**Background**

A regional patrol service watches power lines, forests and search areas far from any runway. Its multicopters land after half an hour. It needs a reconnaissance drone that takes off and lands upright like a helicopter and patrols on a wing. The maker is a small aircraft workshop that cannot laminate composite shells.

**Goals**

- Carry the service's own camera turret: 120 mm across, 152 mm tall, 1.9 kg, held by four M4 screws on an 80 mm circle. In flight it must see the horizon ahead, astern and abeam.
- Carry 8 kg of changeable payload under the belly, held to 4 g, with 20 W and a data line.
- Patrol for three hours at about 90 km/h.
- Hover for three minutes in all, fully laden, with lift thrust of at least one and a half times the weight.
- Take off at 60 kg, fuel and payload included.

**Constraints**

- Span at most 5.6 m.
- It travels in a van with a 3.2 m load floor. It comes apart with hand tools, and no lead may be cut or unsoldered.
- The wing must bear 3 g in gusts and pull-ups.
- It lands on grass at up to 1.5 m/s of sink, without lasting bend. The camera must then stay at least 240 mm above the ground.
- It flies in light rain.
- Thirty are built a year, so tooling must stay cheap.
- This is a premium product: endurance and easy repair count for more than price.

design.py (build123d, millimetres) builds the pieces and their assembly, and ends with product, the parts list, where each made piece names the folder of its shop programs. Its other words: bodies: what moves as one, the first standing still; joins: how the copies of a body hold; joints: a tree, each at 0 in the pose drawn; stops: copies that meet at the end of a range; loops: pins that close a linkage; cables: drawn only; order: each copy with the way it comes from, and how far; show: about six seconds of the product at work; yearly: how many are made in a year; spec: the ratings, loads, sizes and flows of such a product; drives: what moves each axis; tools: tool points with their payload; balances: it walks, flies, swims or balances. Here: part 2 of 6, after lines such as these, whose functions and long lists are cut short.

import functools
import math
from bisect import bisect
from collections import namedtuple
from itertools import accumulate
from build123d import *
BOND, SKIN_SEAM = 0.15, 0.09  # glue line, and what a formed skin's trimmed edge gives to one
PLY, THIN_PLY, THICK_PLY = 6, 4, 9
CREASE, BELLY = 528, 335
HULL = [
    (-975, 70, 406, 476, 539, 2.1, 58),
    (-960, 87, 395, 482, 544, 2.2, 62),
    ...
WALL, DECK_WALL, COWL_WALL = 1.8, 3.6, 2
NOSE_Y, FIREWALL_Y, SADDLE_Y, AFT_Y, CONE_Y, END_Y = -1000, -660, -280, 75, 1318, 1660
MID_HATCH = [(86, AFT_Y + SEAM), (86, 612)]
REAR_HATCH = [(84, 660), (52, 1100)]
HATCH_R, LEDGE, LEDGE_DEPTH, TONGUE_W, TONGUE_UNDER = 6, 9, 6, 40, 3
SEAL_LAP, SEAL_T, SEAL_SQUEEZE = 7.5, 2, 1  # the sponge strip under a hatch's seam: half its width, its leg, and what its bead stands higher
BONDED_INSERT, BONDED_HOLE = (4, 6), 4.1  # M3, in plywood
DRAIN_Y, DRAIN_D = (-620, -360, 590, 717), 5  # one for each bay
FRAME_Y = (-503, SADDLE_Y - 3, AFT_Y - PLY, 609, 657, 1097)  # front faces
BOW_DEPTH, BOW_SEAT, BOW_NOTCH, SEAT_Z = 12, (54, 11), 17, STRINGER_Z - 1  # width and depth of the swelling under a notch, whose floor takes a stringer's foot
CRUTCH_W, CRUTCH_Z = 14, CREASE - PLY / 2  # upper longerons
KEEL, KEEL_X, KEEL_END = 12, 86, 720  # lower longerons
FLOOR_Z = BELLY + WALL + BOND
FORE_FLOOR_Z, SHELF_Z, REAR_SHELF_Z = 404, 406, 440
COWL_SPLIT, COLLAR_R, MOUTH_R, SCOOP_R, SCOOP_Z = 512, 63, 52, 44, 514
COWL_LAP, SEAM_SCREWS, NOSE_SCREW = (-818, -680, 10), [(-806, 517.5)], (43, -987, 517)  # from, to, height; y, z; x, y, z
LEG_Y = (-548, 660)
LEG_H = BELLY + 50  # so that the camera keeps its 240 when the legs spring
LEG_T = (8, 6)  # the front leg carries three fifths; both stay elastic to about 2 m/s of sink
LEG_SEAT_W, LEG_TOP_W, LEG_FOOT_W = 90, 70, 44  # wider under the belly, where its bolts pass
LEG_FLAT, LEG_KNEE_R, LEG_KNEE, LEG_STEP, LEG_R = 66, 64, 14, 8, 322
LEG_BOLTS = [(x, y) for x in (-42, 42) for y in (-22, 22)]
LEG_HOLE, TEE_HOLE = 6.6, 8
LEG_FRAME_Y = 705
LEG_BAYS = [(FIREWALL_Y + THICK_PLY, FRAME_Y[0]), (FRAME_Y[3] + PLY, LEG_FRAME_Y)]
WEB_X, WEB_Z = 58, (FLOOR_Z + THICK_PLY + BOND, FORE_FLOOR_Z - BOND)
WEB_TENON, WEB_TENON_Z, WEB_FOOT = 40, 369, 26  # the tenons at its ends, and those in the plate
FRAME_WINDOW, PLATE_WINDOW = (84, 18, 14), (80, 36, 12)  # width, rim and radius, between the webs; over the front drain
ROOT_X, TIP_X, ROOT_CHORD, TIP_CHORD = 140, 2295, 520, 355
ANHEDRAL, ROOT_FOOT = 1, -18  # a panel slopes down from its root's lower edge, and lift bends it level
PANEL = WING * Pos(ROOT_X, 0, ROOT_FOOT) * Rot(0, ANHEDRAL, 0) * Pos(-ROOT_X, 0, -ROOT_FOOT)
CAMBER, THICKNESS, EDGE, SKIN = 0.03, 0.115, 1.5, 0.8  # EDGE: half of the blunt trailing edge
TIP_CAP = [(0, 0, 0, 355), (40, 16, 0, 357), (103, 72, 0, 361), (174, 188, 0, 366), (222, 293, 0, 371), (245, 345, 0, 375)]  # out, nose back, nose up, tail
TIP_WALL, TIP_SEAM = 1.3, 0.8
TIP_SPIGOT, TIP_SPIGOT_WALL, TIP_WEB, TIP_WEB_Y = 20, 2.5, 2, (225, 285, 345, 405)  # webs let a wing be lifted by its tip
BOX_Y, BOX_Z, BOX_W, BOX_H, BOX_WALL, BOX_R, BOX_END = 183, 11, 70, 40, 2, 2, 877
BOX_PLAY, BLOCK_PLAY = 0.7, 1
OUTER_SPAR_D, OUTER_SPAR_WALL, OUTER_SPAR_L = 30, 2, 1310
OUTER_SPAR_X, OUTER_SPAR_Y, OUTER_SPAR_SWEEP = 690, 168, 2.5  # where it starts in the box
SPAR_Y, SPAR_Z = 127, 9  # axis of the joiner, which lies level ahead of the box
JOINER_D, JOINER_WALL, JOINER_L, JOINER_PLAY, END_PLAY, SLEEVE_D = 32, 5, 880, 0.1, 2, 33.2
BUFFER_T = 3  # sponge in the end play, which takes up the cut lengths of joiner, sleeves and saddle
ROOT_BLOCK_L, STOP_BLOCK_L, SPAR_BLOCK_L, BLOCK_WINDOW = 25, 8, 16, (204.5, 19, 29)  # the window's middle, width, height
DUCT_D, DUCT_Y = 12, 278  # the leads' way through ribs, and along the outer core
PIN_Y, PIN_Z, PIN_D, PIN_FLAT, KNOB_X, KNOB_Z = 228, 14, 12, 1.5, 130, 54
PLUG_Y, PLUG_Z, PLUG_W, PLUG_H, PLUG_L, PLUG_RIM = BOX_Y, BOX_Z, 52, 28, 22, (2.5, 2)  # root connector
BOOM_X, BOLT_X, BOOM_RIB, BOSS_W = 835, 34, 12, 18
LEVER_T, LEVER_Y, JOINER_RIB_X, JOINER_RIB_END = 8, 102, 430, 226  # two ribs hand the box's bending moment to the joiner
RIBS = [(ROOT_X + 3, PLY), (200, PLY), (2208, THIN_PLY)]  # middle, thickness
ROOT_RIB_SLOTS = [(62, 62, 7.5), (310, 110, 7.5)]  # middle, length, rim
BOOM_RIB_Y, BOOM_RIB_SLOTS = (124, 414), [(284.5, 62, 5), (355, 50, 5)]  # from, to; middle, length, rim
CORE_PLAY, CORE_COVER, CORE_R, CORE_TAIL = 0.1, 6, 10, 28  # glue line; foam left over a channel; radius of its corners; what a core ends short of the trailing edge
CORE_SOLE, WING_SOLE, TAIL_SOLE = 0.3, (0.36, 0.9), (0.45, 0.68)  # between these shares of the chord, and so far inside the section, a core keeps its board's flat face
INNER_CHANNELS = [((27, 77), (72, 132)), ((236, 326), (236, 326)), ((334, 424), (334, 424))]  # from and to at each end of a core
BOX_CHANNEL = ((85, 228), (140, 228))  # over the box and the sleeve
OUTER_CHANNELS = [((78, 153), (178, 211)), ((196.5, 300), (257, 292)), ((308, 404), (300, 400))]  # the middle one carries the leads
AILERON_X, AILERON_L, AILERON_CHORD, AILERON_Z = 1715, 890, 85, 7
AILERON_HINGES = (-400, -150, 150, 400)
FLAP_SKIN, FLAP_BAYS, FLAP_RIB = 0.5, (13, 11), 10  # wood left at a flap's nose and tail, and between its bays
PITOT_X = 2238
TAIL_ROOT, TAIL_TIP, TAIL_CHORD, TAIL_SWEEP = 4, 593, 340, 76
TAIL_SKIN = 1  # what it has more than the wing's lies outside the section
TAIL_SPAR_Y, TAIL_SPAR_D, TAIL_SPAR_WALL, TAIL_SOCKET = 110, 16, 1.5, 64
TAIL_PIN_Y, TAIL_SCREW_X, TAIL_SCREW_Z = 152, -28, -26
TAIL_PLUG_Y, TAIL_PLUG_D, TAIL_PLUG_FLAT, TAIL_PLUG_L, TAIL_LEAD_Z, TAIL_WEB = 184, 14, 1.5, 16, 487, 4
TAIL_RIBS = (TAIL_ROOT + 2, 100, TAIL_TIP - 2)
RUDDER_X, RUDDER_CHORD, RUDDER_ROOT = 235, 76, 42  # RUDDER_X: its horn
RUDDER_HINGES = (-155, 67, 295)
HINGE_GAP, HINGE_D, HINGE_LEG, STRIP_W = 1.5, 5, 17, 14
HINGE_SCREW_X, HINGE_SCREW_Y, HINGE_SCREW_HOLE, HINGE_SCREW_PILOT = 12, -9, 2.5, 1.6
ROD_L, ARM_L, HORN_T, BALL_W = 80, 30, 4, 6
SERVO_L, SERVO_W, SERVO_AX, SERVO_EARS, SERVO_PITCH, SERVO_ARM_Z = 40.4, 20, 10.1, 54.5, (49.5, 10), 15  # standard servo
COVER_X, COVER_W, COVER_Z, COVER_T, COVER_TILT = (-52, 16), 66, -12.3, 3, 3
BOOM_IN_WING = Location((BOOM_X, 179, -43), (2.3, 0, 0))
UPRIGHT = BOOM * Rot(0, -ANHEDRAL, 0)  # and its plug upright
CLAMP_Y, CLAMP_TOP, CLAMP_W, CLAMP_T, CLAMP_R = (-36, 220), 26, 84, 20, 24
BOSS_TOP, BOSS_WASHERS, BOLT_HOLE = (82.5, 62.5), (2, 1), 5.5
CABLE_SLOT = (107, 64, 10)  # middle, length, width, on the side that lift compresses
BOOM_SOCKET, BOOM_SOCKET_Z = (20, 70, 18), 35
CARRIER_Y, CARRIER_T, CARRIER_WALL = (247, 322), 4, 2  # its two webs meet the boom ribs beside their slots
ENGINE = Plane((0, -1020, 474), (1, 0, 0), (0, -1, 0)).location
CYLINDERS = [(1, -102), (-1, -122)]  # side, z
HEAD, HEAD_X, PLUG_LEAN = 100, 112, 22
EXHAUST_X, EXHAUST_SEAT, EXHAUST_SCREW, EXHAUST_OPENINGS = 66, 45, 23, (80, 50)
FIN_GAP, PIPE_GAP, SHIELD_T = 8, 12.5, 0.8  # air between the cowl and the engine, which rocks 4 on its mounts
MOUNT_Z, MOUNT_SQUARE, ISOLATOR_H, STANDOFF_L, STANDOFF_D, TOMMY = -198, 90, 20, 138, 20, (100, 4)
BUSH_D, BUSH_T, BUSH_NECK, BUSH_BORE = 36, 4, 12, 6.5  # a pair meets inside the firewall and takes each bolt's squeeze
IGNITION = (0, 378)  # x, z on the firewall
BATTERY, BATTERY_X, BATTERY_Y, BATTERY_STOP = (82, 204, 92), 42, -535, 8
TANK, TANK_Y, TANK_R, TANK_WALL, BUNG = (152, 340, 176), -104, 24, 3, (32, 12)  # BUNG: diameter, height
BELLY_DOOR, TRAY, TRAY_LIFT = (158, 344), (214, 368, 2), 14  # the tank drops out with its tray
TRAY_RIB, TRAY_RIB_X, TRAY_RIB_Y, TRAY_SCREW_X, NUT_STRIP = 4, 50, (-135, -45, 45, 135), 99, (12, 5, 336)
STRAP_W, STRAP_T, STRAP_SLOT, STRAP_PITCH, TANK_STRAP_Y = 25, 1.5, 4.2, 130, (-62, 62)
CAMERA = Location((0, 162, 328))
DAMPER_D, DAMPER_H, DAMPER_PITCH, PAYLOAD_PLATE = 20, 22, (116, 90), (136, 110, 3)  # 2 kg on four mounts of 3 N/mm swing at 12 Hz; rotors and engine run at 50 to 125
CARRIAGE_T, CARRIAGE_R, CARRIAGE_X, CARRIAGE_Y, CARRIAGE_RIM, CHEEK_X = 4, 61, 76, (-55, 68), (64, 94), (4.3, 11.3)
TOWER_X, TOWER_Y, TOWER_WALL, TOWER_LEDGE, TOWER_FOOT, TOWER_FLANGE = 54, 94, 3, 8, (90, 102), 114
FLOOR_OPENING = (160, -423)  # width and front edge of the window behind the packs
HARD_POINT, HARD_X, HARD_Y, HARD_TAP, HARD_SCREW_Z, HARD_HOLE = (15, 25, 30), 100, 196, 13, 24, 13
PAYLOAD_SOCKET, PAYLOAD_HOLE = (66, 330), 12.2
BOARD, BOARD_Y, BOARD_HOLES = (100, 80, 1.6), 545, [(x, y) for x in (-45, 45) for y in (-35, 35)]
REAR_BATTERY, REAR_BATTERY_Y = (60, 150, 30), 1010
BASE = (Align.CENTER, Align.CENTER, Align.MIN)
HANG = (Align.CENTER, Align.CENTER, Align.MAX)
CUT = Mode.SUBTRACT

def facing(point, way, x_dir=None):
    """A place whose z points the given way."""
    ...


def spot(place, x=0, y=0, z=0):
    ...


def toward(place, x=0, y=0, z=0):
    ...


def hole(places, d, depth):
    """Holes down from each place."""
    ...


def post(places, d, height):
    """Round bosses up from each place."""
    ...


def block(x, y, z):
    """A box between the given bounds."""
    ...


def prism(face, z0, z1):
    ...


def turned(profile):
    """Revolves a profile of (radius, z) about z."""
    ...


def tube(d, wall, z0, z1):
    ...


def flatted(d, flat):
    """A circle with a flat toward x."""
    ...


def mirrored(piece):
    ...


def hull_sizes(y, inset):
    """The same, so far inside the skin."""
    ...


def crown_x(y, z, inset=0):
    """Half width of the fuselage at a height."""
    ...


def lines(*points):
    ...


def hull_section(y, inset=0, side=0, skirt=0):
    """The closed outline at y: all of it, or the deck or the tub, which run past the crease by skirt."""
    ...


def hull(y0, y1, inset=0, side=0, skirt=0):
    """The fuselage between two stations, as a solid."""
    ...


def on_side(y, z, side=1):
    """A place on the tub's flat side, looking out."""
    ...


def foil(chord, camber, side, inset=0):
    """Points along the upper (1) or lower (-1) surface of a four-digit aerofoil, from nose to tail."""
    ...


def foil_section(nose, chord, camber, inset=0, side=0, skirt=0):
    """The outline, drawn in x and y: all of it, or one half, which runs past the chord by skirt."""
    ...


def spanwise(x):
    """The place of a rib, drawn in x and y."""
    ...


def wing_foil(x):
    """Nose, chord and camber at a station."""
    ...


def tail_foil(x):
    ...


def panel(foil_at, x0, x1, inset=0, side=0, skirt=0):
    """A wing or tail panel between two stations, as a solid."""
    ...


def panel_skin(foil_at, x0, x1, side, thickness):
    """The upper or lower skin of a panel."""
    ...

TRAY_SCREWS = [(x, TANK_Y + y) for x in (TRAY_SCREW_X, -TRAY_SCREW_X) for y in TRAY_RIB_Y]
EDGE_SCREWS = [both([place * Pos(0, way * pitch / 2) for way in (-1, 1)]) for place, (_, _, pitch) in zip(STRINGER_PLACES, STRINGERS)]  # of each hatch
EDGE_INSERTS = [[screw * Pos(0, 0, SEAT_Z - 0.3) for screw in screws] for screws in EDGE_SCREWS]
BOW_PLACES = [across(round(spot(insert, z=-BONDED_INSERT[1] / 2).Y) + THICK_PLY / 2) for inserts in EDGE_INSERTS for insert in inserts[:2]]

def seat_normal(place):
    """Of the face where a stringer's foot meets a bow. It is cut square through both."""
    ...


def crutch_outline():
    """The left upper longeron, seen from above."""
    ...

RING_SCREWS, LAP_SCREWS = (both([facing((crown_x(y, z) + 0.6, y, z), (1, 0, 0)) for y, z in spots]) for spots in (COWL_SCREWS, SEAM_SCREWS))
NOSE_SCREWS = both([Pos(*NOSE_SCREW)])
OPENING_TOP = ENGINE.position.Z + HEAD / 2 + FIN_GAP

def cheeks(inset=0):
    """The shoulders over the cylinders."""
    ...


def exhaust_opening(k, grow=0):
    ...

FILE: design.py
@functools.cache
def cowl():
    front, axis = HULL[0][0], ENGINE.position.Z
    forward = lambda y, z: facing((0, y, z), (0, -1, 0))
    with BuildPart() as shell:
        add(hull(front, FIREWALL_Y - BOND))
        post([forward(front + 5, axis)], 2 * COLLAR_R, front + 5 - NOSE_Y)  # collar behind the spinner
        fillet(shell.edges().filter_by(GeomType.CIRCLE).sort_by(Axis.Y)[0], 5)
        add(cheeks())
        post([forward(-850, SCOOP_Z)], 2 * SCOOP_R, 116)  # air scoop
        post([place * Pos(0, 0, -2) for place in RING_SCREWS + LAP_SCREWS], 8, 2)
        add(hull(front + 3, FIREWALL_Y + 2, COWL_WALL), mode=CUT)
        add(cheeks(COWL_WALL), mode=CUT)
        hole([forward(NOSE_Y - 1, axis)], 2 * MOUTH_R, 40)
        add((forward(-860, SCOOP_Z) * Solid.make_cylinder(SCOOP_R - 2.5, 130)).cut(forward(front + 22, axis) * Solid.make_cylinder(COLLAR_R + 0.3, 60)) & block((-50, 50), (NOSE_Y, -800), (COWL_SPLIT + 8, 600)), mode=CUT)
        for k, (side, z) in enumerate(CYLINDERS):
            with BuildSketch(Plane.YZ.offset(side * 56)):  # opening for the cylinder
                with Locations((spot(ENGINE, z=z).Y + 6, axis)):
                    RectangleRounded(HEAD + 2 * FIN_GAP + 12, HEAD + 2 * FIN_GAP, 10)
            extrude(amount=side * 90, mode=CUT)
            add(prism(exhaust_opening(k), axis + EXHAUST_SEAT + 2, 600), mode=CUT)
            with Locations(on_side(-712, 410, side) * Rot(0, -8 * side, 0)):  # outlet for the cooling air
                Box(8, 60, 20, mode=CUT)
        with Locations(facing((-108, -762, 545), (-1, 0, 1.4), (0, 1, 0))):  # window to the carburettor's needles
            Box(44, 22, 30, mode=CUT)
        hole(RING_SCREWS + LAP_SCREWS + NOSE_SCREWS, 3.4, 12)
        hole([place * Pos(0, 0, 20) for place in NOSE_SCREWS], 6.2, 20)
    return shell.part


def make_upper_cowl():
    with BuildPart() as half:
        add(cowl())
        split(bisect_by=Plane.XY.offset(COWL_SPLIT), keep=Keep.TOP)
    return half.part


def cowl_lap():
    """The lip on which the upper cowl's left edge lies. Its outer face is upright, so that the lower cowl drops off."""
    y0, y1, height = COWL_LAP
    ys = [y0 + (y1 - y0) * k / 4 for k in range(5)]
    edge = lambda inset: [Vector(min(crown_x(y, z, COWL_WALL) for z in (COWL_SPLIT, COWL_SPLIT + height)) - inset, y) for y in ys]
    band = lambda outer, inner: Face(Wire.make_polygon(edge(outer) + edge(inner)[::-1]))
    with BuildPart() as lap:
        post([LAP_SCREWS[0] * Pos(0, 0, -11)], 9, 7)
        add(prism(band(0.3, 2.3), COWL_SPLIT - 8, COWL_SPLIT + height + 1))
        add(prism(band(-1.2, 1), COWL_SPLIT - 8, COWL_SPLIT - 1))
        hole(LAP_SCREWS[:1], 4, 12)
    return lap.part


def make_lower_cowl():
    with BuildPart() as half:
        add(cowl())
        split(bisect_by=Plane.XY.offset(COWL_SPLIT), keep=Keep.BOTTOM)
        add([cowl_lap(), cowl_lap().mirror(Plane.YZ)])
        hole(NOSE_SCREWS, 4, 12)
    return half.part


def heat_shield(k):
    """Tape that lines an exhaust's opening."""
    with BuildPart() as tape:
        add(prism(exhaust_opening(k, -0.05), OPENING_TOP, 600) & hull(HULL[0][0], FIREWALL_Y - BOND).fuse(cheeks()))
        add(prism(exhaust_opening(k, -SHIELD_T), OPENING_TOP - 1, 601), mode=CUT)
    return tape.part


def make_left_heat_shield():
    return heat_shield(0)


def make_right_heat_shield():
    return heat_shield(1)


def make_cowl_ring():
    y0, inset = FIREWALL_Y - 15, COWL_WALL + BOND
    with BuildPart() as ring:
        add(hull(y0, FIREWALL_Y, inset + 5))
        post([place * Pos(0, 0, -16) for place in RING_SCREWS], 11, 16)
        add(hull(y0 - 3, FIREWALL_Y + 3, inset), mode=Mode.INTERSECT)
        add(hull(y0 - 1, FIREWALL_Y + 1, inset + 9).cut(*(place * Pos(0, 0, -16) * Solid.make_cylinder(5.5, 16) for place in RING_SCREWS)), mode=CUT)
        Box(2 * crown_x(y0, COWL_SPLIT, inset), 2000, 2000, mode=Mode.INTERSECT)  # lets the upper cowl pass
        hole(RING_SCREWS, 4, 13)
    return ring.part


# ---------------------------------------------------------------- frames, floors and legs
STANDOFFS = [(x, y) for x in (-MOUNT_SQUARE / 2, MOUNT_SQUARE / 2) for y in (-MOUNT_SQUARE / 2, MOUNT_SQUARE / 2)]
IGNITION_SCREWS = [(IGNITION[0] + x, IGNITION[1]) for x in (-42, 42)]
THROTTLE_SCREWS = [(x, ENGINE.position.Z - 22) for x in (-11, 12)]
TONGUE_NOTCH, LATCH_NOTCH = (TONGUE_W + 4, 11), (26, 15)
FIREWALL_PORTS, PORT_D = [(92, 505), (-92, 505)], 18  # leads, fuel hose


def web_mortises(z=WEB_TENON_Z, height=WEB_TENON):
    with Locations((WEB_X, z), (-WEB_X, z)):
        Rectangle(THICK_PLY + 2 * BOND, height + 2 * BOND, mode=CUT)


def keel_notches():
    with Locations((KEEL_X, FLOOR_Z), (-KEEL_X, FLOOR_Z)):
        Rectangle(KEEL + 2 * BOND, 2 * KEEL, mode=CUT)


def frame_window(bottom, top):
    width, rim, radius = FRAME_WINDOW
    with Locations((0, (bottom + top) / 2)):
        RectangleRounded(width, top - bottom - 2 * rim, radius, mode=CUT)


def make_firewall():
    with BuildPart() as wall:
        with BuildSketch():
            add(Face(hull_section(FIREWALL_Y, DECK_WALL + BOND, 1)))
            add(Face(hull_section(FIREWALL_Y, WALL + BOND, -1)))
            with Locations(*((x, ENGINE.position.Z + y) for x, y in STANDOFFS)):
                Circle((BUSH_NECK + BOND) / 2, mode=CUT)
            with Locations(*FIREWALL_PORTS):
                Circle(PORT_D / 2, mode=CUT)
            with Locations(*IGNITION_SCREWS, *THROTTLE_SCREWS):
                Circle(1.25, mode=CUT)
            web_mortises()
        extrude(amount=THICK_PLY)
    return wall.part


def seal_bed(y, half_width, depth=WALL + SEAL_T):
    """What a frame or a bow gives up under a hatch."""
    with BuildSketch() as bed:
        with Locations((0, CREASE + 10)):
            Rectangle(2 * half_width + 1, 150, align=(Align.CENTER, Align.MIN))
        add(Face(hull_section(y, depth + BOND, 1)), mode=CUT)
    return bed.sketch


def frame(k, sill, top=0, notch=None, corner=30, bed=(), closed=True):
    """A former: its opening starts at the sill. With top, the skin of the deck that it carries."""
    y = FRAME_Y[k] + (PLY if FRAME_Y[k] > 0 else 0)
    w, belly, _, crown, _, _ = hull_sizes(y, WALL + BOND)
    inner = crown_x(y, sill) - 26
    with BuildPart() as part:
        with BuildSketch():
            add(Face(hull_section(y, WALL + BOND, -1)))
            if top:
                add(Face(hull_section(y, top + BOND, 1)))
            if bed:
                add(seal_bed(y, *bed), mode=CUT)
            with BuildSketch(mode=CUT) as opening:
                with Locations((0, sill)):
                    Rectangle(2 * inner, (crown - 27 if top and closed else CREASE + 120) - sill, align=(Align.CENTER, Align.MIN))
                fillet(opening.vertices(), corner)
            for s in (1, -1):  # notches for the longerons
                with Locations((s * (w - CRUTCH_W + 14), CREASE)):
                    Rectangle(30, PLY + 2 * BOND, mode=CUT)
            if y < KEEL_END:
                keel_notches()
            if any(y0 < FRAME_Y[k] < y1 for y0, y1 in LEG_BAYS):  # it straddles a leg's plate and webs
                with Locations((0, FLOOR_Z)):
                    Rectangle(2 * KEEL_X, 2 * THICK_PLY, mode=CUT)
                web_mortises(WEB_Z[0], 2 * (WEB_Z[1] - WEB_Z[0]))
                frame_window(WEB_Z[0], sill)
            elif any(y in bay for bay in LEG_BAYS):
                web_mortises()
                frame_window(FLOOR_Z, sill)
            elif abs(y - TANK_Y) < HARD_Y:
                with Locations(*((s * HARD_X, FLOOR_Z + HARD_SCREW_Z) for s in (1, -1))):
                    Circle(2.25, mode=CUT)
            if notch:
                with Locations((0, crown)):
                    Rectangle(notch[0], 2 * notch[1], mode=CUT)
        extrude(amount=PLY)
    return part.part


def make_frame_1():
    return frame(0, FORE_FLOOR_Z - 0.1, corner=12)


def make_frame_2():
    return frame(1, 425, DECK_WALL, closed=False)  # its horns close the seam between fore deck and saddle


def make_frame_3():
    return frame(2, 425, DECK_WALL, LATCH_NOTCH, bed=(MID_HATCH[0][0] + SEAL_LAP, LEDGE_DEPTH))


def make_frame_4():
    return frame(3, 425, WALL, TONGUE_NOTCH, bed=(MID_HATCH[1][0] + SEAL_LAP,))


def make_frame_5():
    return frame(4, 455, WALL, bed=(REAR_HATCH[0][0] + SEAL_LAP,))


def make_frame_6():
    return frame(5, 455, WALL, TONGUE_NOTCH, bed=(REAR_HATCH[1][0] + SEAL_LAP,))


def make_leg_frame():
    """Closes the rear leg's bay, under the rear shelf."""
    with BuildPart() as part:
        with BuildSketch():
            add(Face(hull_section(LEG_FRAME_Y + PLY, WALL + BOND, -1)))
            with Locations((0, REAR_SHELF_Z - 0.1)):
                Rectangle(400, 200, align=(Align.CENTER, Align.MIN), mode=CUT)
            keel_notches()
            web_mortises()
            frame_window(FLOOR_Z, REAR_SHELF_Z)
        extrude(amount=PLY)
    return part.part


def bow_holes(k):
    return [BOW_PLACES[k].inverse() * insert for insert in EDGE_INSERTS[k // 2][k % 2::2]]


def bow(k, half):
    """Ties the longerons across a hatch's opening. The stringers stand in its two notches, and are screwed to inserts that are bonded in under these."""
    (x0, y0), (x1, y1) = half
    y, (width, depth) = BOW_PLACES[k].position.Y, BOW_SEAT
    edge = x0 + (x1 - x0) * (y - THICK_PLY / 2 - y0) / (y1 - y0)
    seat = lambda foot, normal: Pos(foot.X, foot.Z) * Rot(0, 0, -math.degrees(math.atan2(normal.X, normal.Z)))
    seats = [seat(spot(screw, z=SEAT_Z), seat_normal(screw)) for screw in EDGE_SCREWS[k // 2][k % 2::2]]
    half_seat = [(BOW_NOTCH / 2, -depth), (width / 2, 4)]
    with BuildPart() as part:
        with BuildSketch():
            add(Face(hull_section(y, WALL + BOND, 1)))
            add(seal_bed(y, edge + SEAL_LAP).cut(Face.make_rect(2 * (edge - SEAL_LAP) - 2, 2000)), mode=CUT)
            add(Face(hull_section(y, WALL + BOND + BOW_DEPTH, 1, 2)), mode=CUT)
            with Locations((0, CRUTCH_Z + PLY + BOND)):
                Rectangle(400, 50, align=(Align.CENTER, Align.MAX), mode=CUT)
            with Locations(*seats):
                Polygon(*half_seat, *((-x, z) for x, z in half_seat[::-1]), align=None)
                Rectangle(BOW_NOTCH, -2 * SEAT_Z, align=(Align.CENTER, Align.MIN), mode=CUT)
        extrude(amount=THICK_PLY)
        hole([insert * Pos(0, 0, 1) for insert in bow_holes(k)], BONDED_HOLE, depth + 4)
    return part.part


def make_mid_bow_1():
    return bow(0, MID_HATCH)


def make_mid_bow_2():
    return bow(1, MID_HATCH)


def make_rear_bow_1():
    return bow(2, REAR_HATCH)


def make_rear_bow_2():
    return bow(3, REAR_HATCH)


def make_upper_longeron():
    with BuildPart() as part:
        extrude(crutch_outline(), PLY / 2, dir=(0, 0, 1), both=True)
    return part.part


def make_lower_longeron():
    with BuildPart() as part:
        Box(KEEL, KEEL, KEEL_END - FIREWALL_Y - THICK_PLY, align=BASE)
    return part.part


LEG_ROWS = sorted({y for _, y in LEG_BOLTS})


def leg_plate(k):
    y0, y1 = (y - LEG_Y[k] for y in LEG_BAYS[k])
    with BuildPart() as plate:
        with BuildSketch():
            with Locations((0, (y0 + y1) / 2)):
                Rectangle(2 * (KEEL_X - BOND) - KEEL, y1 - y0 - 2 * BOND)
            with Locations(*LEG_BOLTS):
                Circle(TEE_HOLE / 2, mode=CUT)
            for y in LEG_ROWS:
                web_mortises(y, WEB_FOOT)
            if k == 0:
                with Locations((0, DRAIN_Y[0] - LEG_Y[0])):
                    RectangleRounded(*PLATE_WINDOW, mode=CUT)
        extrude(amount=THICK_PLY)
    return plate.part


def make_front_leg_plate():
    return leg_plate(0)


def make_rear_leg_plate():
    return leg_plate(1)


def leg_web(k, front_wall):
    (y0, y1), (z0, z1) = LEG_BAYS[k], WEB_Z
    with BuildPart() as web:
        with BuildSketch():
            with Locations(((y0 + y1) / 2, (z0 + z1) / 2)):
                Rectangle(y1 - y0 - 2 * BOND, z1 - z0)
            with Locations((y0 - front_wall, WEB_TENON_Z)):
                Rectangle(front_wall + y1 - y0 + PLY, WEB_TENON, align=(Align.MIN, Align.CENTER))
            with Locations(*((LEG_Y[k] + y, z0) for y in LEG_ROWS)):
                Rectangle(WEB_FOOT, 2 * THICK_PLY)
            if k == 0:
                with Locations((BATTERY_STRAPS[0][1], z1)):  # way for the strap
                    Rectangle(STRAP_W + 2, 2 * STRAP_SLOT, mode=CUT)
        extrude(amount=THICK_PLY / 2, both=True)
    return web.part


def make_front_leg_web():
    return leg_web(0, THICK_PLY)


def make_rear_leg_web():
    return leg_web(1, PLY)


HARD_FACE = HARD_Y + FRAME_Y[1] - TANK_Y - BOND  # from a hard point's thread to its frame


def make_hard_point():
    """Bonded to the belly and screwed to a frame. The payload's spacer reaches it through the skin."""
    width, length, height = HARD_POINT
    with BuildPart() as point:
        add(block((-width / 2, width / 2), (HARD_FACE - length, HARD_FACE), (0, height)))
        hole([Rot(180, 0, 0)], 6, HARD_TAP + 4)
        hole([facing((0, HARD_FACE, HARD_SCREW_Z), (0, 1, 0))], 4, HARD_TAP + 2)
    return point.part


def deck_board(y0, y1, z, straps=(), holes=(), thickness=THIN_PLY, notch_y=None, opening=None):
    """A floor or shelf between two faces, bonded to these and to the tub's sides. straps: (half width, y); holes: (x, y, diameter)."""
    ys = [y0 + 0.1 + (y1 - y0 - 0.2) * k / 8 for k in range(9)]
    left, right = ([Vector(s * crown_x(y, z, WALL + BOND), y) for y in ys] for s in (1, -1))
    with BuildPart() as board:
        with BuildSketch():
            with BuildLine():
                Spline(*left)
                Line(left[-1], right[-1])
                Spline(*right)
                Line(right[0], left[0])
            make_face()
            for x, y in straps:
                with Locations(*((s * (x + (STRAP_SLOT - STRAP_T) / 2), y) for s in (1, -1))):
                    Rectangle(STRAP_SLOT + 0.4, STRAP_W + 0.4, mode=CUT)
            for x, y, d in holes:
                with Locations((x, y)):
                    Circle(d / 2, mode=CUT)
            if notch_y:  # for the uprights of the frame that it lies on
                with Locations(*((s * 118, notch_y) for s in (1, -1))):
                    Rectangle(60, PLY + 2 * BOND, mode=CUT)
            if opening:
                add(opening, mode=CUT)
        extrude(amount=thickness)
    return board.part


BATTERY_W = 2 * BATTERY_X + BATTERY[0]
BATTERY_STRAPS = [((BATTERY_W + STRAP_T) / 2, BATTERY_Y + s * STRAP_PITCH / 2) for s in (-1, 1)]
DAMPERS = [(x * DAMPER_PITCH[0] / 2, y * DAMPER_PITCH[1] / 2) for x in (-1, 1) for y in (-1, 1)]  # from the turret's axis


def make_battery_floor():
    with BuildSketch() as opening, Locations((0, FLOOR_OPENING[1])):
        RectangleRounded(FLOOR_OPENING[0], SADDLE_Y + 20 - FLOOR_OPENING[1], 10, align=(Align.CENTER, Align.MIN))
    holes = [(s * x, BATTERY_Y + y, 44) for s in (-1, 1) for x, y in ((28, -84), (28, -8), (28, 68))]
    return deck_board(FIREWALL_Y + THICK_PLY, FRAME_Y[1], FORE_FLOOR_Z, BATTERY_STRAPS, holes, PLY, FRAME_Y[0] + PLY / 2, opening.sketch)


def make_battery_stop():
    with BuildPart() as stop:
        with BuildSketch():
            RectangleRounded(BATTERY_W, BATTERY_STOP, 2)
        extrude(amount=THICK_PLY)
    return stop.part


def make_tank_tray():
    """Closes the belly under the tank, which is strapped into its cradles. These stop it on all four sides, and frames 2 and 3 stand close behind."""
    width, length = BELLY_DOOR[0] - 2, BELLY_DOOR[1] - 2
    with BuildPart() as tray:
        with BuildSketch():
            RectangleRounded(*TRAY[:2], 12)
        extrude(amount=-TRAY[2])
        for y in TRAY_RIB_Y:
            with BuildSketch(Plane.XZ.offset(-y)):
                Rectangle(width, TRAY_LIFT + 16, align=(Align.CENTER, Align.MIN))
                with Locations((0, TRAY_LIFT + TANK[2] / 2)):
                    RectangleRounded(TANK[0] + 1, TANK[2], TANK_R, mode=CUT)
            extrude(amount=TRAY_RIB / 2, both=True)
            add(block((-TRAY_SCREW_X - 6, TRAY_SCREW_X + 6), (y - 6, y + 6), (-TRAY[2] - 2, 0)))
        for x in (-TRAY_RIB_X, TRAY_RIB_X):
            with BuildSketch(Plane.YZ.offset(x)):
                Rectangle(length, TRAY_LIFT + 14, align=(Align.CENTER, Align.MIN))
                with Locations((0, TRAY_LIFT + TANK[2] / 2)):
                    RectangleRounded(TANK[1] + 0.6, TANK[2], TANK_R, mode=CUT)
            extrude(amount=TRAY_RIB / 2, both=True)
        with Locations(*((0, y) for y in TANK_STRAP_Y)):  # ways for the straps
            Box(width, STRAP_W + 2, STRAP_SLOT, align=BASE, mode=CUT)
        hole([Pos(x, y, 3) for x in (-TRAY_RIB_X, TRAY_RIB_X) for y in (-160, -110, 0, 110, 160)], 8, 8)  # they drain and air the bay
        hole([Pos(x, y - TANK_Y, 0) for x, y in TRAY_SCREWS], 4.5, 5)
    return tray.part


def make_nut_strip():
    width, thickness, length = NUT_STRIP
    with BuildPart() as strip:
        Box(width, length, thickness, align=BASE)
        hole([Pos(0, y, thickness) for y in TRAY_RIB_Y], 4, thickness)
    return strip.part


def make_equipment_shelf():
    front = CARRIAGE_Y[0] - 8
    with BuildSketch() as opening, Locations((0, CAMERA.position.Y + front)):  # for the turret and its lift
        RectangleRounded(2 * KEEL_X - KEEL + 2, TOWER_FOOT[1] + 1 - front, 2, align=(Align.CENTER, Align.MIN))
    holes = [*((x, BOARD_Y + y, 3.4) for x, y in BOARD_HOLES), *((s * x, y, 52) for s in (-1, 1) for x, y in ((78, PAYLOAD_SOCKET[1]), (88, BOARD_Y)))]
    return deck_board(FRAME_Y[2] + PLY, FRAME_Y[3], SHELF_Z, holes=holes, opening=opening.sketch)


def make_rear_shelf():
    return deck_board(FRAME_Y[4] + PLY, FRAME_Y[5], REAR_SHELF_Z, [(REAR_BATTERY[0] / 2 + STRAP_T / 2, REAR_BATTERY_Y)],
                      [(x, y, 54) for x in (-64, 64) for y in (805, 900)] + [(0, 800, 50), (-80, 742, 50), (80, 742, 50)])


def leg_path(thickness):
    """Along the middle of half a leg: its straights (length) and bends (radius, degrees), down to the floor."""
    knee, arch, a = LEG_KNEE_R + thickness / 2, LEG_R + thickness / 2, math.radians(LEG_KNEE)
    foot = LEG_H - thickness / 2 - knee * (1 - math.cos(a)) - LEG_STEP * math.sin(a) - arch * math.cos(a)
    return [(LEG_FLAT, 0), (knee, LEG_KNEE), (LEG_STEP, 0), (arch, 90 - LEG_KNEE), (foot, 0)]


LEG_TAPER, LEG_EYE = (-300, -45), (-LEG_H + 18, 6)  # heights between which it widens; height and size of the hole in the foot
LEG_FLARE = (LEG_FLAT, 150)  # from its seat's width to its top's


def leg(thickness):
    flat, knee, step, arch, foot = leg_path(thickness)
    with BuildPart() as part:
        with BuildSketch(Plane.XZ):
            with BuildLine():
                top = Line((0, -thickness / 2), (flat[0], -thickness / 2))
                first = JernArc(top @ 1, top % 1, knee[0], -knee[1])
                slope = Line(first @ 1, first @ 1 + first % 1 * step[0])
                second = JernArc(slope @ 1, slope % 1, arch[0], -arch[1])
                Line(second @ 1, second @ 1 + Vector(0, -foot[0]))
            trace(line_width=thickness)
            mirror(about=Plane.YZ)
        extrude(amount=LEG_SEAT_W / 2, both=True)
        with BuildSketch(Plane.YZ):
            half = [(LEG_FOOT_W / 2, -LEG_H), (LEG_FOOT_W / 2, LEG_TAPER[0]), (LEG_TOP_W / 2, LEG_TAPER[1]), (LEG_SEAT_W, LEG_TAPER[1]), (LEG_SEAT_W, 1)]
            Polygon(*half, *((-y, z) for y, z in half[::-1]), align=None)
            with Locations((0, LEG_EYE[0])):
                Circle(LEG_EYE[1] / 2, mode=CUT)
        extrude(amount=400, both=True, mode=Mode.INTERSECT)
        with BuildSketch():
            Rectangle(800, LEG_TOP_W)
            half = [(LEG_FLARE[0], -LEG_SEAT_W / 2), (LEG_FLARE[1], -LEG_TOP_W / 2), (LEG_FLARE[1], LEG_TOP_W / 2), (LEG_FLARE[0], LEG_SEAT_W / 2)]
            Polygon(*half, *((-x, -y) for x, y in half), align=None)
        extrude(amount=-LEG_H, mode=Mode.INTERSECT)
        hole([Pos(x, y, 0) for x, y in LEG_BOLTS], LEG_HOLE, thickness)
    return part.part


def make_front_leg():
    return leg(LEG_T[0])


def make_rear_leg():
    return leg(LEG_T[1])


# ---------------------------------------------------------------- wing and tail
AILERON = Pos(AILERON_X, ROOT_CHORD - AILERON_CHORD, AILERON_Z)
RUDDER = Pos(RUDDER_X, TAIL_CHORD - RUDDER_CHORD, 0)
RUDDER_SPAN = (RUDDER_ROOT - RUDDER_X, TAIL_TIP - RUDDER_X)

SERVO_BAY = Pos(0, -ROD_L, 0) * Rot(COVER_TILT, 0, 0) * Pos(0, SERVO_AX - SERVO_L / 2, 0)  # the middle of the servo, in a flap's frame
SOCKET_SEAT = PANEL.inverse() * UPRIGHT * Pos(0, CABLE_SLOT[0], BOOM_SOCKET_Z)
BOLTS_X = (BOOM_X - BOLT_X, BOOM_X + BOLT_X)  # the middles of the boom ribs
TIP_NOSE, PITOT_NOSE = wing_foil(TIP_X)[0], wing_foil(PITOT_X)[0]
HINGE_SCREWS = [(x + s * HINGE_SCREW_X, HINGE_SCREW_Y) for x in RUDDER_HINGES for s in (-1, 1)]


def cover_outline(grow=0):
    with BuildSketch() as outline:
        with Locations((sum(COVER_X) / 2, 0)):
            RectangleRounded(COVER_X[1] - COVER_X[0] + 2 * grow, COVER_W + 2 * grow, 4 + grow)
    return outline.face()


def skin_windows(surface, side):
    """What is routed out of a skin, seen from above."""
    flap, span = (AILERON, (-AILERON_L / 2, AILERON_L / 2)) if surface == "wing" else (RUDDER, (RUDDER_SPAN[0], RUDDER_SPAN[1] + 30))
    flat = Pos(0, 0, -flap.position.Z) * flap
    with BuildSketch() as windows:
        with Locations(flat * Pos(sum(span) / 2, 60 - HINGE_GAP)):
            RectangleRounded(span[1] - span[0] + 4, 120, 3)
        if side < 0:
            add(flat * Pos(0, spot(SERVO_BAY).Y) * cover_outline(1))
        if surface == "wing":
            for y, top in zip(CLAMP_Y, BOSS_TOP):
                with Locations(*((x, spot(BOOM_IN_WING, 0, y, top if side > 0 else CLAMP_TOP).Y) for x in BOLTS_X)):
                    RectangleRounded(BOOM_RIB + 2, BOSS_W + 3, 3)
            if side < 0:
                with Locations(tuple(spot(SOCKET_SEAT, z=-10))[:2]):
                    RectangleRounded(BOOM_SOCKET[0] + 2, BOOM_SOCKET[1] + 2, 3)
    return windows.sketch


def pitot_notch():
    with BuildSketch() as notch:
        with Locations((PITOT_X, PITOT_NOSE - 7)):
            SlotOverall(20, 7, rotation=90)
    return notch.sketch


def skin(surface, side, pitot=False):
    foil_at, x0, x1, thickness = (wing_foil, ROOT_X, TIP_X - SKIN_SEAM, SKIN) if surface == "wing" else (tail_foil, TAIL_ROOT, TAIL_TIP, TAIL_SKIN)
    with BuildPart() as part:
        add(panel_skin(foil_at, x0, x1, side, thickness))
        extrude(skin_windows(surface, side), 80, dir=(0, 0, 1), both=True, mode=CUT)
        if pitot:
            extrude(pitot_notch(), 20, both=True, mode=CUT)
        if surface == "tail" and side > 0:
            hole([RUDDER * Pos(x, y, 20) for x, y in HINGE_SCREWS], HINGE_SCREW_HOLE, 20)
    return part.part


def make_left_upper_wing_skin():
    return skin("wing", 1)


def make_left_lower_wing_skin():
    return skin("wing", -1)


def make_right_upper_wing_skin():
    return mirrored(skin("wing", 1, pitot=True))


def make_right_lower_wing_skin():
    return mirrored(skin("wing", -1, pitot=True))


def make_left_upper_tail_skin():
    return skin("tail", 1)


def make_left_lower_tail_skin():
    return skin("tail", -1)


def make_right_upper_tail_skin():
    return mirrored(skin("tail", 1))


def make_right_lower_tail_skin():
    return mirrored(skin("tail", -1))


def make_left_tip_cap():
    def body(rows, inset):
        return Solid.make_loft([spanwise(TIP_X + out) * Pos(0, up) * foil_section(TIP_NOSE + back + 2 * inset, tail - back - 2 * inset, CAMBER, inset) for out, back, up, tail in rows])

    outside, tip_foil = body(TIP_CAP, 0), lambda x: wing_foil(TIP_X)
    nose = min((edge for edge in outside.edges() if edge.bounding_box().size.X > 200), key=lambda edge: edge.center().Y)
    with BuildPart() as cap:
        add(outside)
        with BuildSketch(Plane(nose @ 0, z_dir=nose % 0)):  # the seam along its nose
            Rectangle(TIP_SEAM, TIP_SEAM)
        sweep(path=nose, mode=CUT)
        add(body(TIP_CAP[:5], TIP_WALL) & block((TIP_X + 6, TIP_X + 190), (0, ROOT_CHORD - 30), (-50, 50)), mode=CUT)
        add(panel(tip_foil, TIP_X - TIP_SPIGOT, TIP_X + 1, SKIN + 2 * BOND) & block((0, 3000), (0, ROOT_CHORD - 25), (-50, 50)))  # spigot
        mouth = panel(tip_foil, TIP_X - TIP_SPIGOT - 1, TIP_X + 8, SKIN + 2 * BOND + TIP_SPIGOT_WALL)
        for front, rear in zip((TIP_NOSE + 10, *TIP_WEB_Y), (*TIP_WEB_Y, ROOT_CHORD - 50)):
            add(mouth & block((0, 3000), (front + TIP_WEB / 2, rear - TIP_WEB / 2), (-50, 50)), mode=CUT)
    return cap.part


def make_right_tip_cap():
    return mirrored(make_left_tip_cap())


def rib_depth(nose, chord, camber, y, inset=SKIN + BOND):
    """The rib's lower and upper edge, so far back."""
    edges = [foil(chord, camber, side, inset) for side in (-1, 1)]
    return [next(a.Y + (b.Y - a.Y) * (y - nose - a.X) / (b.X - a.X) for a, b in zip(e, e[1:]) if b.X >= y - nose) for e in edges]


def rib(section, thickness, end, openings, lighten=(), start=0, bosses=()):
    """A rib that ends so far back. openings and bosses: faces; lighten: (y, length, rim) of the slots that save weight."""
    with BuildPart() as part:
        with BuildSketch():
            add(Face(foil_section(*section, SKIN + BOND)))
            with Locations((start, 0)):
                Rectangle(end - start, 200, align=(Align.MIN, Align.CENTER), mode=Mode.INTERSECT)
            for boss in bosses:
                add(boss)
            for opening in openings:
                add(opening, mode=CUT)
            for y, length, rim in lighten:
                low, high = zip(*(rib_depth(*section, y + s * length / 3) for s in (-1, 1)))
                with Locations((y, (max(low) + min(high)) / 2)):
                    SlotOverall(length, min(high) - max(low) - 2 * rim, mode=CUT)
        extrude(amount=thickness / 2, both=True)
    return part.part


def round_hole(y, z, d):
    return Pos(y, z) * Face(Wire.make_circle(d / 2))


def box_section(grow=0):
    """The box spar's outline in a rib's plane."""
    with BuildSketch() as outline:
        with Locations((BOX_Y, BOX_Z)):
            Rectangle(BOX_W + 2 * grow, BOX_H + 2 * grow)
        if BOX_R + grow > 0:
            fillet(outline.vertices(), BOX_R + grow)
    return outline.face()


def box_window():
    """The hole for it in a rib."""
    return Pos(BOX_PLAY / 2 - BOND, BOX_PLAY / 2 - BOND) * box_section(BOX_PLAY / 2)


def pin_key(y, z, play=BOND):
    """The hole that clocks a lock pin by its flat."""
    return Pos(y, z) * flatted(PIN_D + play, PIN_FLAT)


def rise(x):
    """How far a level line from the root has risen in the sloping panel."""
    return (x - ROOT_X) * math.tan(math.radians(ANHEDRAL))


def spar_holes(x):
    """For the box and the joiner's sleeve."""
    return [box_window(), round_hole(SPAR_Y, SPAR_Z + rise(x), SLEEVE_D + 2 * BOND)]


def wing_rib(k, openings, lighten=()):
    x, thickness = RIBS[k]
    return rib(wing_foil(x + thickness / 2), thickness, ROOT_CHORD - 18, openings, lighten)


def make_wing_rib_1():
    x = RIBS[0][0]
    return wing_rib(0, [*spar_holes(x), pin_key(PIN_Y, PIN_Z + rise(x), 2 * BOND)], ROOT_RIB_SLOTS)


def make_wing_rib_2():
    x = RIBS[1][0]
    return wing_rib(1, [*spar_holes(x), round_hole(PIN_Y, PIN_Z + rise(x), PIN_D + 2 * BOND)], ROOT_RIB_SLOTS)


def make_wing_rib_3():
    return wing_rib(2, [round_hole(DUCT_Y, BOX_Z, DUCT_D)])


def boom_rib(x):
    """Keyed on the box spar; a boom's bolts pass down through its two bosses, ahead of the box and behind it."""
    upright = lambda y, z: Vector(*tuple(spot(BOOM_IN_WING, 0, y, z))[1:])
    bosses = [Face(Wire.make_polygon([upright(y + s * BOSS_W / 2, z) for s, z in ((-1, CLAMP_TOP), (1, CLAMP_TOP), (1, top), (-1, top))])) for y, top in zip(CLAMP_Y, BOSS_TOP)]
    with BuildPart() as part:
        add(rib(wing_foil(x + BOOM_RIB / 2), BOOM_RIB, BOOM_RIB_Y[1], [box_window()], BOOM_RIB_SLOTS, BOOM_RIB_Y[0], bosses))
        hole([place * Pos(0, 0, 1) for place in BOSS_HOLES], BOLT_HOLE, BOSS_TOP[0])
    return part.part


BOSS_HOLES = [spanwise(BOOM_X).inverse() * BOOM_IN_WING * Pos(0, y, top) for y, top in zip(CLAMP_Y, BOSS_TOP)]  # in a boom rib's frame


def make_inner_boom_rib():
    return boom_rib(BOLTS_X[0])


def make_outer_boom_rib():
    return boom_rib(BOLTS_X[1])


def make_left_socket_carrier():
    """Bonded between the boom ribs, it holds the boom's socket over the lower skin's window. It is open toward the tip, for the leads."""
    x = (BOLTS_X[0] + BOOM_RIB / 2 + BOND, BOLTS_X[1] - BOOM_RIB / 2 - BOND)
    half_w, half_l, height = BOOM_SOCKET[0] / 2 + BOND, BOOM_SOCKET[1] / 2 + BOND, BOOM_SOCKET[2] + BOND
    with BuildPart() as carrier:
        for y in CARRIER_Y:
            add(block(x, (y - CARRIER_T / 2, y + CARRIER_T / 2), rib_depth(*wing_foil(x[1]), y, SKIN + 1)))
        add(SOCKET_SEAT * block((-half_w - CARRIER_WALL, half_w + CARRIER_WALL), (-half_l - CARRIER_WALL, half_l + CARRIER_WALL), (0, height + CARRIER_WALL)))
        add(SOCKET_SEAT * block((-half_w, half_w), (-half_l, half_l), (-20, height)), mode=CUT)
        add(SOCKET_SEAT * block((0, 2 * half_w), (-half_l / 2, half_l / 2), (-1, height)), mode=CUT)
    return carrier.part


def make_right_socket_carrier():
    return mirrored(make_left_socket_carrier())


LEVER_X = ROOT_X + PLY + 0.1 + LEVER_T / 2


def make_root_lever():
    """Takes the rotors' pitching moment from the box spar to the joiner and the lock pin."""
    return rib(wing_foil(LEVER_X + LEVER_T / 2), LEVER_T, PIN_Y + 16, [*spar_holes(LEVER_X), pin_key(PIN_Y, PIN_Z + rise(LEVER_X), 2 * BOND)], start=LEVER_Y)


def make_joiner_rib():
    """Holds the outer end of the joiner's sleeve to the box spar."""
    return rib(wing_foil(JOINER_RIB_X + LEVER_T / 2), LEVER_T, JOINER_RIB_END, spar_holes(JOINER_RIB_X), start=LEVER_Y)


def tail_rib(k, openings=()):
    end = TAIL_CHORD - (RUDDER_CHORD + HINGE_GAP + STRIP_W + 0.1 if k else 18)
    return rib(tail_foil(TAIL_RIBS[k] + THIN_PLY / 2), THIN_PLY, end, openings)


def make_tail_rib_1():
    return tail_rib(0, [round_hole(TAIL_SPAR_Y, 0, TAIL_SPAR_D + BOND), pin_key(TAIL_PIN_Y, 0), Pos(TAIL_PLUG_Y, 0) * flatted(TAIL_PLUG_D, TAIL_PLUG_FLAT)])


def make_tail_rib_2():
    return tail_rib(1, [round_hole(y, 0, d) for y, d in ((TAIL_SPAR_Y, TAIL_SPAR_D + BOND), (TAIL_PIN_Y, PIN_D + BOND), (TAIL_PLUG_Y, DUCT_D))])


def make_tail_rib_3():
    return tail_rib(2)


TAIL_SPAR = (TAIL_ROOT - TAIL_SOCKET, TAIL_RIBS[-1] - THIN_PLY / 2 - BOND)
SLEEVE_END = JOINER_L / 2 + END_PLAY
SPAR_BLOCKS_X = (OUTER_SPAR_X, BOX_END - SPAR_BLOCK_L)
OUTER_SPAR = Pos(OUTER_SPAR_Y - BOX_Y, 0, OUTER_SPAR_X) * Rot(0, OUTER_SPAR_SWEEP, 0)  # in the box's frame: x aft, z outward
WING_PIN = (KNOB_X - 10, RIBS[1][0] + PLY / 2, KNOB_X, LEVER_X + LEVER_T / 2 + 0.8)  # from, to, cross hole, shoulder
TAIL_PIN = (TAIL_SCREW_X - 10, TAIL_RIBS[1] + THIN_PLY / 2, TAIL_SCREW_X, TAIL_RIBS[0] + THIN_PLY / 2)


def make_box_spar():
    with BuildPart() as spar:
        with BuildSketch(Plane.XY.offset(ROOT_X)):
            RectangleRounded(BOX_W, BOX_H, BOX_R)
            Rectangle(BOX_W - 2 * BOX_WALL, BOX_H - 2 * BOX_WALL, mode=CUT)
        extrude(amount=BOX_END - ROOT_X)
    return spar.part


def box_block(length, window):
    """Fills the box spar, but for a window for the leads."""
    with BuildPart() as part:
        with Locations((BLOCK_PLAY / 2 - BOND, 0)):
            Box(BOX_W - 2 * BOX_WALL - BLOCK_PLAY, BOX_H - 2 * BOX_WALL - BLOCK_PLAY, length, align=BASE)
        chamfer(part.edges().filter_by(Axis.Z), 0.8)
        chamfer(part.edges().group_by(Axis.Z)[-1], 0.3)
        with Locations((window[0] - BOX_Y, 0)):
            Box(*window[1:], length, align=BASE, mode=CUT)
    return part.part


def make_root_block():
    with BuildPart() as part:
        add(box_block(ROOT_BLOCK_L, (PLUG_Y, PLUG_W - 4, PLUG_H - 4)))
        Box(PLUG_W + 2 * BOND, PLUG_H + 1, PLUG_L, align=BASE, mode=CUT)  # seat of the root plug, which lies level
    return part.part


def make_stop_block():
    """Closes the sleeve behind the joiner's end."""
    r = JOINER_D / 2 - 0.1
    with BuildPart() as part:
        turned([(0, 0), (r - 0.5, 0), (r, 0.5), (r, STOP_BLOCK_L), (r - 2, STOP_BLOCK_L), (r - 2, 2.5), (0, 2.5)])
    return part.part


def spar_block(x):
    """Holds the outer spar at its sweep."""
    with BuildPart() as part:
        add(box_block(SPAR_BLOCK_L, BLOCK_WINDOW))
        hole([Pos(0, 0, -x) * OUTER_SPAR * Pos(0, 0, OUTER_SPAR_L)], OUTER_SPAR_D + BOND, OUTER_SPAR_L + 5)
    return part.part


def make_inner_spar_block():
    return spar_block(SPAR_BLOCKS_X[0])


def make_outer_spar_block():
    return spar_block(SPAR_BLOCKS_X[1])


def make_outer_spar():
    return tube(OUTER_SPAR_D, OUTER_SPAR_WALL, 0, OUTER_SPAR_L)


def joiner_sleeve(z0, z1):
    """Glass, so that the carbon joiner touches no aluminium."""
    return tube(SLEEVE_D, (SLEEVE_D - JOINER_D - JOINER_PLAY) / 2, z0, z1)


def make_joiner_sleeve():
    return joiner_sleeve(BOND - ROOT_X, ROOT_X - BOND)


def make_wing_sleeve():
    return joiner_sleeve(ROOT_X, SLEEVE_END + STOP_BLOCK_L)


def make_wing_joiner():
    with BuildPart() as joiner:
        add(tube(JOINER_D, JOINER_WALL, -JOINER_L / 2, JOINER_L / 2))
        chamfer(joiner.edges().filter_by(GeomType.CIRCLE).group_by(SortBy.RADIUS)[-1], 1)
    return joiner.part


def make_joiner_buffer():
    with BuildPart() as pad:
        Cylinder(JOINER_D / 2 - 1, BUFFER_T, align=HANG)
    return pad.part


def make_tail_spar():
    return tube(TAIL_SPAR_D, TAIL_SPAR_WALL, *TAIL_SPAR)


def pin_profile(z0, z1):
    return [(PIN_D / 2 - 1, z0), (PIN_D / 2, z0 + 1), (PIN_D / 2, z1 - 1), (PIN_D / 2 - 1, z1)]


def lock_pin(z0, z1, cross, shoulder):
    """Keeps a panel from turning on its spar and, with its screw, from sliding off. The flat clocks it, and ends in a shoulder behind the root rib."""
    with BuildPart() as pin:
        turned([(0, z0), *pin_profile(z0, z1), (0, z1)])
        add(block((PIN_D / 2 - PIN_FLAT, PIN_D), (-PIN_D, PIN_D), (z0, shoulder)), mode=CUT)
        hole([facing((0, PIN_D, cross), (0, 1, 0))], 5, 2 * PIN_D)
    return pin.part


def make_wing_lock_pin():
    return lock_pin(*WING_PIN)


def make_tail_lock_pin():
    return lock_pin(*TAIL_PIN)


def make_washer_plate():
    with BuildPart() as plate:
        with BuildSketch():
            RectangleRounded(CLAMP_W + 8, BOSS_W + 4, 6)
            with Locations((-BOLT_X, 0), (BOLT_X, 0)):
                Circle(BOLT_HOLE / 2, mode=CUT)
        extrude(amount=BOSS_WASHERS[0])
    return plate.part


# A core lies between two ribs and sets the panel's section and twist. Its channels are open below, so that it is laid onto the spars from above
Core = namedtuple("Core", "foil_at ends tail sole channels openings hinges")  # a channel: its corners' radius, and their two centres at each end of the core


def hollow(ends, bands, roof=None):
    """A channel whose roof follows the upper skin, or lies at a given height."""
    centre = lambda x, y: Vector(y, (roof or rib_depth(*wing_foil(x), y, SKIN + CORE_COVER)[1]) - CORE_R)
    return CORE_R, [(centre(x, y0 + CORE_R), centre(x, y1 - CORE_R)) for x, (y0, y1) in zip(ends, bands)]


def groove(d, ys, z):
    """A channel that fits a tube."""
    return d / 2 + CORE_PLAY, [(Vector(y, z),) * 2 for y in ys]


def channel_section(r, front, rear, lean):
    """Its walls stand square to lean."""
    run = (rear - front).normalized() if rear != front else lean
    up, aft, down = Vector(-run.Y, run.X) * r, lean * r, Vector(lean.Y, -lean.X) * 70
    corners = [Edge.make_three_point_arc(centre + a, centre + (a + b).normalized() * r, centre + b) for centre, a, b in ((front, -aft, up), (rear, up, aft))]
    roof = lines(front + up, rear + up) if rear != front else []
    return Wire([corners[0], *roof, corners[1], *lines(rear + aft, rear + aft + down, front - aft + down, front - aft)])


def rounded(x, y, r=CORE_R):
    """A rounded rectangle between the given bounds."""
    with BuildSketch() as outline, Locations((sum(x) / 2, sum(y) / 2)):
        RectangleRounded(x[1] - x[0], y[1] - y[0], r)
    return outline.face()


def servo_room(flap, ahead):
    x, y, _ = spot(flap * SERVO_BAY)
    return rounded((x + COVER_X[0] - 45, x + COVER_X[1] + 12), (y - ahead, y + COVER_W / 2 + 13))


def inner_core():
    ends, half = (RIBS[1][0] + PLY / 2 + CORE_PLAY, BOLTS_X[0] - BOOM_RIB / 2 - CORE_PLAY), LEVER_T / 2 + 6
    channels = [*(hollow(ends, bands) for bands in INNER_CHANNELS), hollow(ends, BOX_CHANNEL, BOX_Z + BOX_H / 2 + BOND)]
    return Core(wing_foil, ends, ROOT_CHORD - CORE_TAIL, WING_SOLE, channels, [rounded((JOINER_RIB_X - half, JOINER_RIB_X + half), (LEVER_Y - 3, JOINER_RIB_END + 14), 9)], [])


def outer_core():
    ends, spar_y = (BOX_END + 0.5, RIBS[2][0] - THIN_PLY / 2 - CORE_PLAY), lambda x: OUTER_SPAR_Y + (x - OUTER_SPAR_X) * math.tan(math.radians(OUTER_SPAR_SWEEP))
    channels = [*(hollow(ends, bands) for bands in OUTER_CHANNELS), groove(OUTER_SPAR_D, map(spar_y, ends), BOX_Z)]
    flap_room = rounded((AILERON_X + WING_STRIP_SPAN[0] - CORE_R, AILERON_X + WING_STRIP_SPAN[1] + CORE_R), (AILERON.position.Y + STRIP_FRONT, ROOT_CHORD + 20))
    return Core(wing_foil, ends, ROOT_CHORD - CORE_TAIL, WING_SOLE, channels, [servo_room(AILERON, 64), flap_room], [AILERON * Pos(x, 0, 0) for x in AILERON_HINGES])


def tail_core():
    ends = (TAIL_RIBS[1] + THIN_PLY / 2 + CORE_PLAY, TAIL_SPAR[1])
    channels = [groove(TAIL_SPAR_D, (y, y), 0) for y in (TAIL_SPAR_Y, TAIL_PLUG_Y)]
    return Core(tail_foil, ends, RUDDER.position.Y + STRIP_FRONT, TAIL_SOLE, channels, [servo_room(RUDDER, COVER_W / 2 + 13)], [RUDDER * Pos(x, 0, 0) for x in RUDDER_HINGES[1:]])


STRIP_FRONT = -HINGE_GAP - STRIP_W - BOND


def core_sole(form):
    """The flat on a core's underside, to which its walls stand square. It keeps the panel's x and y at the core's inner rear corner."""
    def under(x, share):
        nose, chord, camber = form.foil_at(x)
        return Vector(x, nose + share * chord, rib_depth(nose, chord, camber, nose + share * chord, SKIN + CORE_PLAY + CORE_SOLE)[0])

    front, outer, rear = (under(form.ends[i], form.sole[k]) for i, k in ((0, 0), (1, 0), (0, 1)))
    aft = (rear - front) / (rear.Y - front.Y)
    up = (outer - front).cross(aft)
    return facing(front + aft * (form.tail - front.Y), up, aft.cross(up)) * Pos(-form.ends[0], -form.tail)


def core(form):
    sole = core_sole(form)
    lean = Vector(*tuple(toward(sole, y=1))[1:])
    with BuildPart() as foam:
        add(panel(form.foil_at, *form.ends, SKIN + CORE_PLAY) & sole * block((0, 3000), (-10, form.tail), (0, 100)))
        for r, centres in form.channels:
            add(Solid.make_loft([spanwise(x) * channel_section(r, *pair, lean) for x, pair in zip(form.ends, centres)], ruled=True), mode=CUT)
        for opening in form.openings:
            add(sole * prism(opening, -10, 100), mode=CUT)
        if form.hinges:
            hole([place * facing((0, 0, 0), (0, 1, 0)) for place in form.hinges], HINGE_D + 0.2, HINGE_LEG + 2)
    return foam.part


def make_left_inner_core():
    return core(inner_core())


def make_left_outer_core():
    return core(outer_core())


def make_right_inner_core():
    return mirrored(make_left_inner_core())


def make_right_outer_core():
    return mirrored(make_left_outer_core())


def make_tail_core():
    return core(tail_core())


def make_pitot_mount():
    with BuildPart() as mount:
        add(panel(wing_foil, PITOT_X - 12, PITOT_X + 12, SKIN + BOND) & block((0, 3000), (0, PITOT_NOSE + 40), (-50, 50)))
        hole([facing((PITOT_X, PITOT_NOSE + 41, 0), (0, 1, 0))], 6.3, 45)
    return mirrored(mount.part)


# Sections of the strips that the flaps hinge on, and of the flaps' frames, which a thin skin closes on each side
FLAP_TAIL = EDGE - FLAP_SKIN - 0.1
AILERON_SECTION = [(HINGE_GAP, -3), (6, -10.6), (AILERON_CHORD, -AILERON_Z - FLAP_TAIL), (AILERON_CHORD, FLAP_TAIL - AILERON_Z), (6, 10.6), (HINGE_GAP, 3)]
RUDDER_SECTION = [(HINGE_GAP, -3), (5, -9), (RUDDER_CHORD, -FLAP_TAIL), (RUDDER_CHORD, FLAP_TAIL), (5, 9), (HINGE_GAP, 3)]
WING_STRIP_SECTION = [(-HINGE_GAP - STRIP_W, -11.4), (-HINGE_GAP, -10.9), (-HINGE_GAP, 10.65), (-HINGE_GAP - STRIP_W, 12.85)]
TAIL_STRIP_SECTION = [(-HINGE_GAP - STRIP_W, -10.45), (-HINGE_GAP, -9.2), (-HINGE_GAP, 9.2), (-HINGE_GAP - STRIP_W, 10.45)]
AILERON_SPAN = (-AILERON_L / 2, AILERON_L / 2)
WING_STRIP_SPAN = (-AILERON_L / 2 - 4, AILERON_L / 2 + 4)
TAIL_STRIP_SPAN = (TAIL_RIBS[0] + THIN_PLY / 2 + BOND - RUDDER_X, RUDDER_SPAN[1])
HORN_TOP = 5
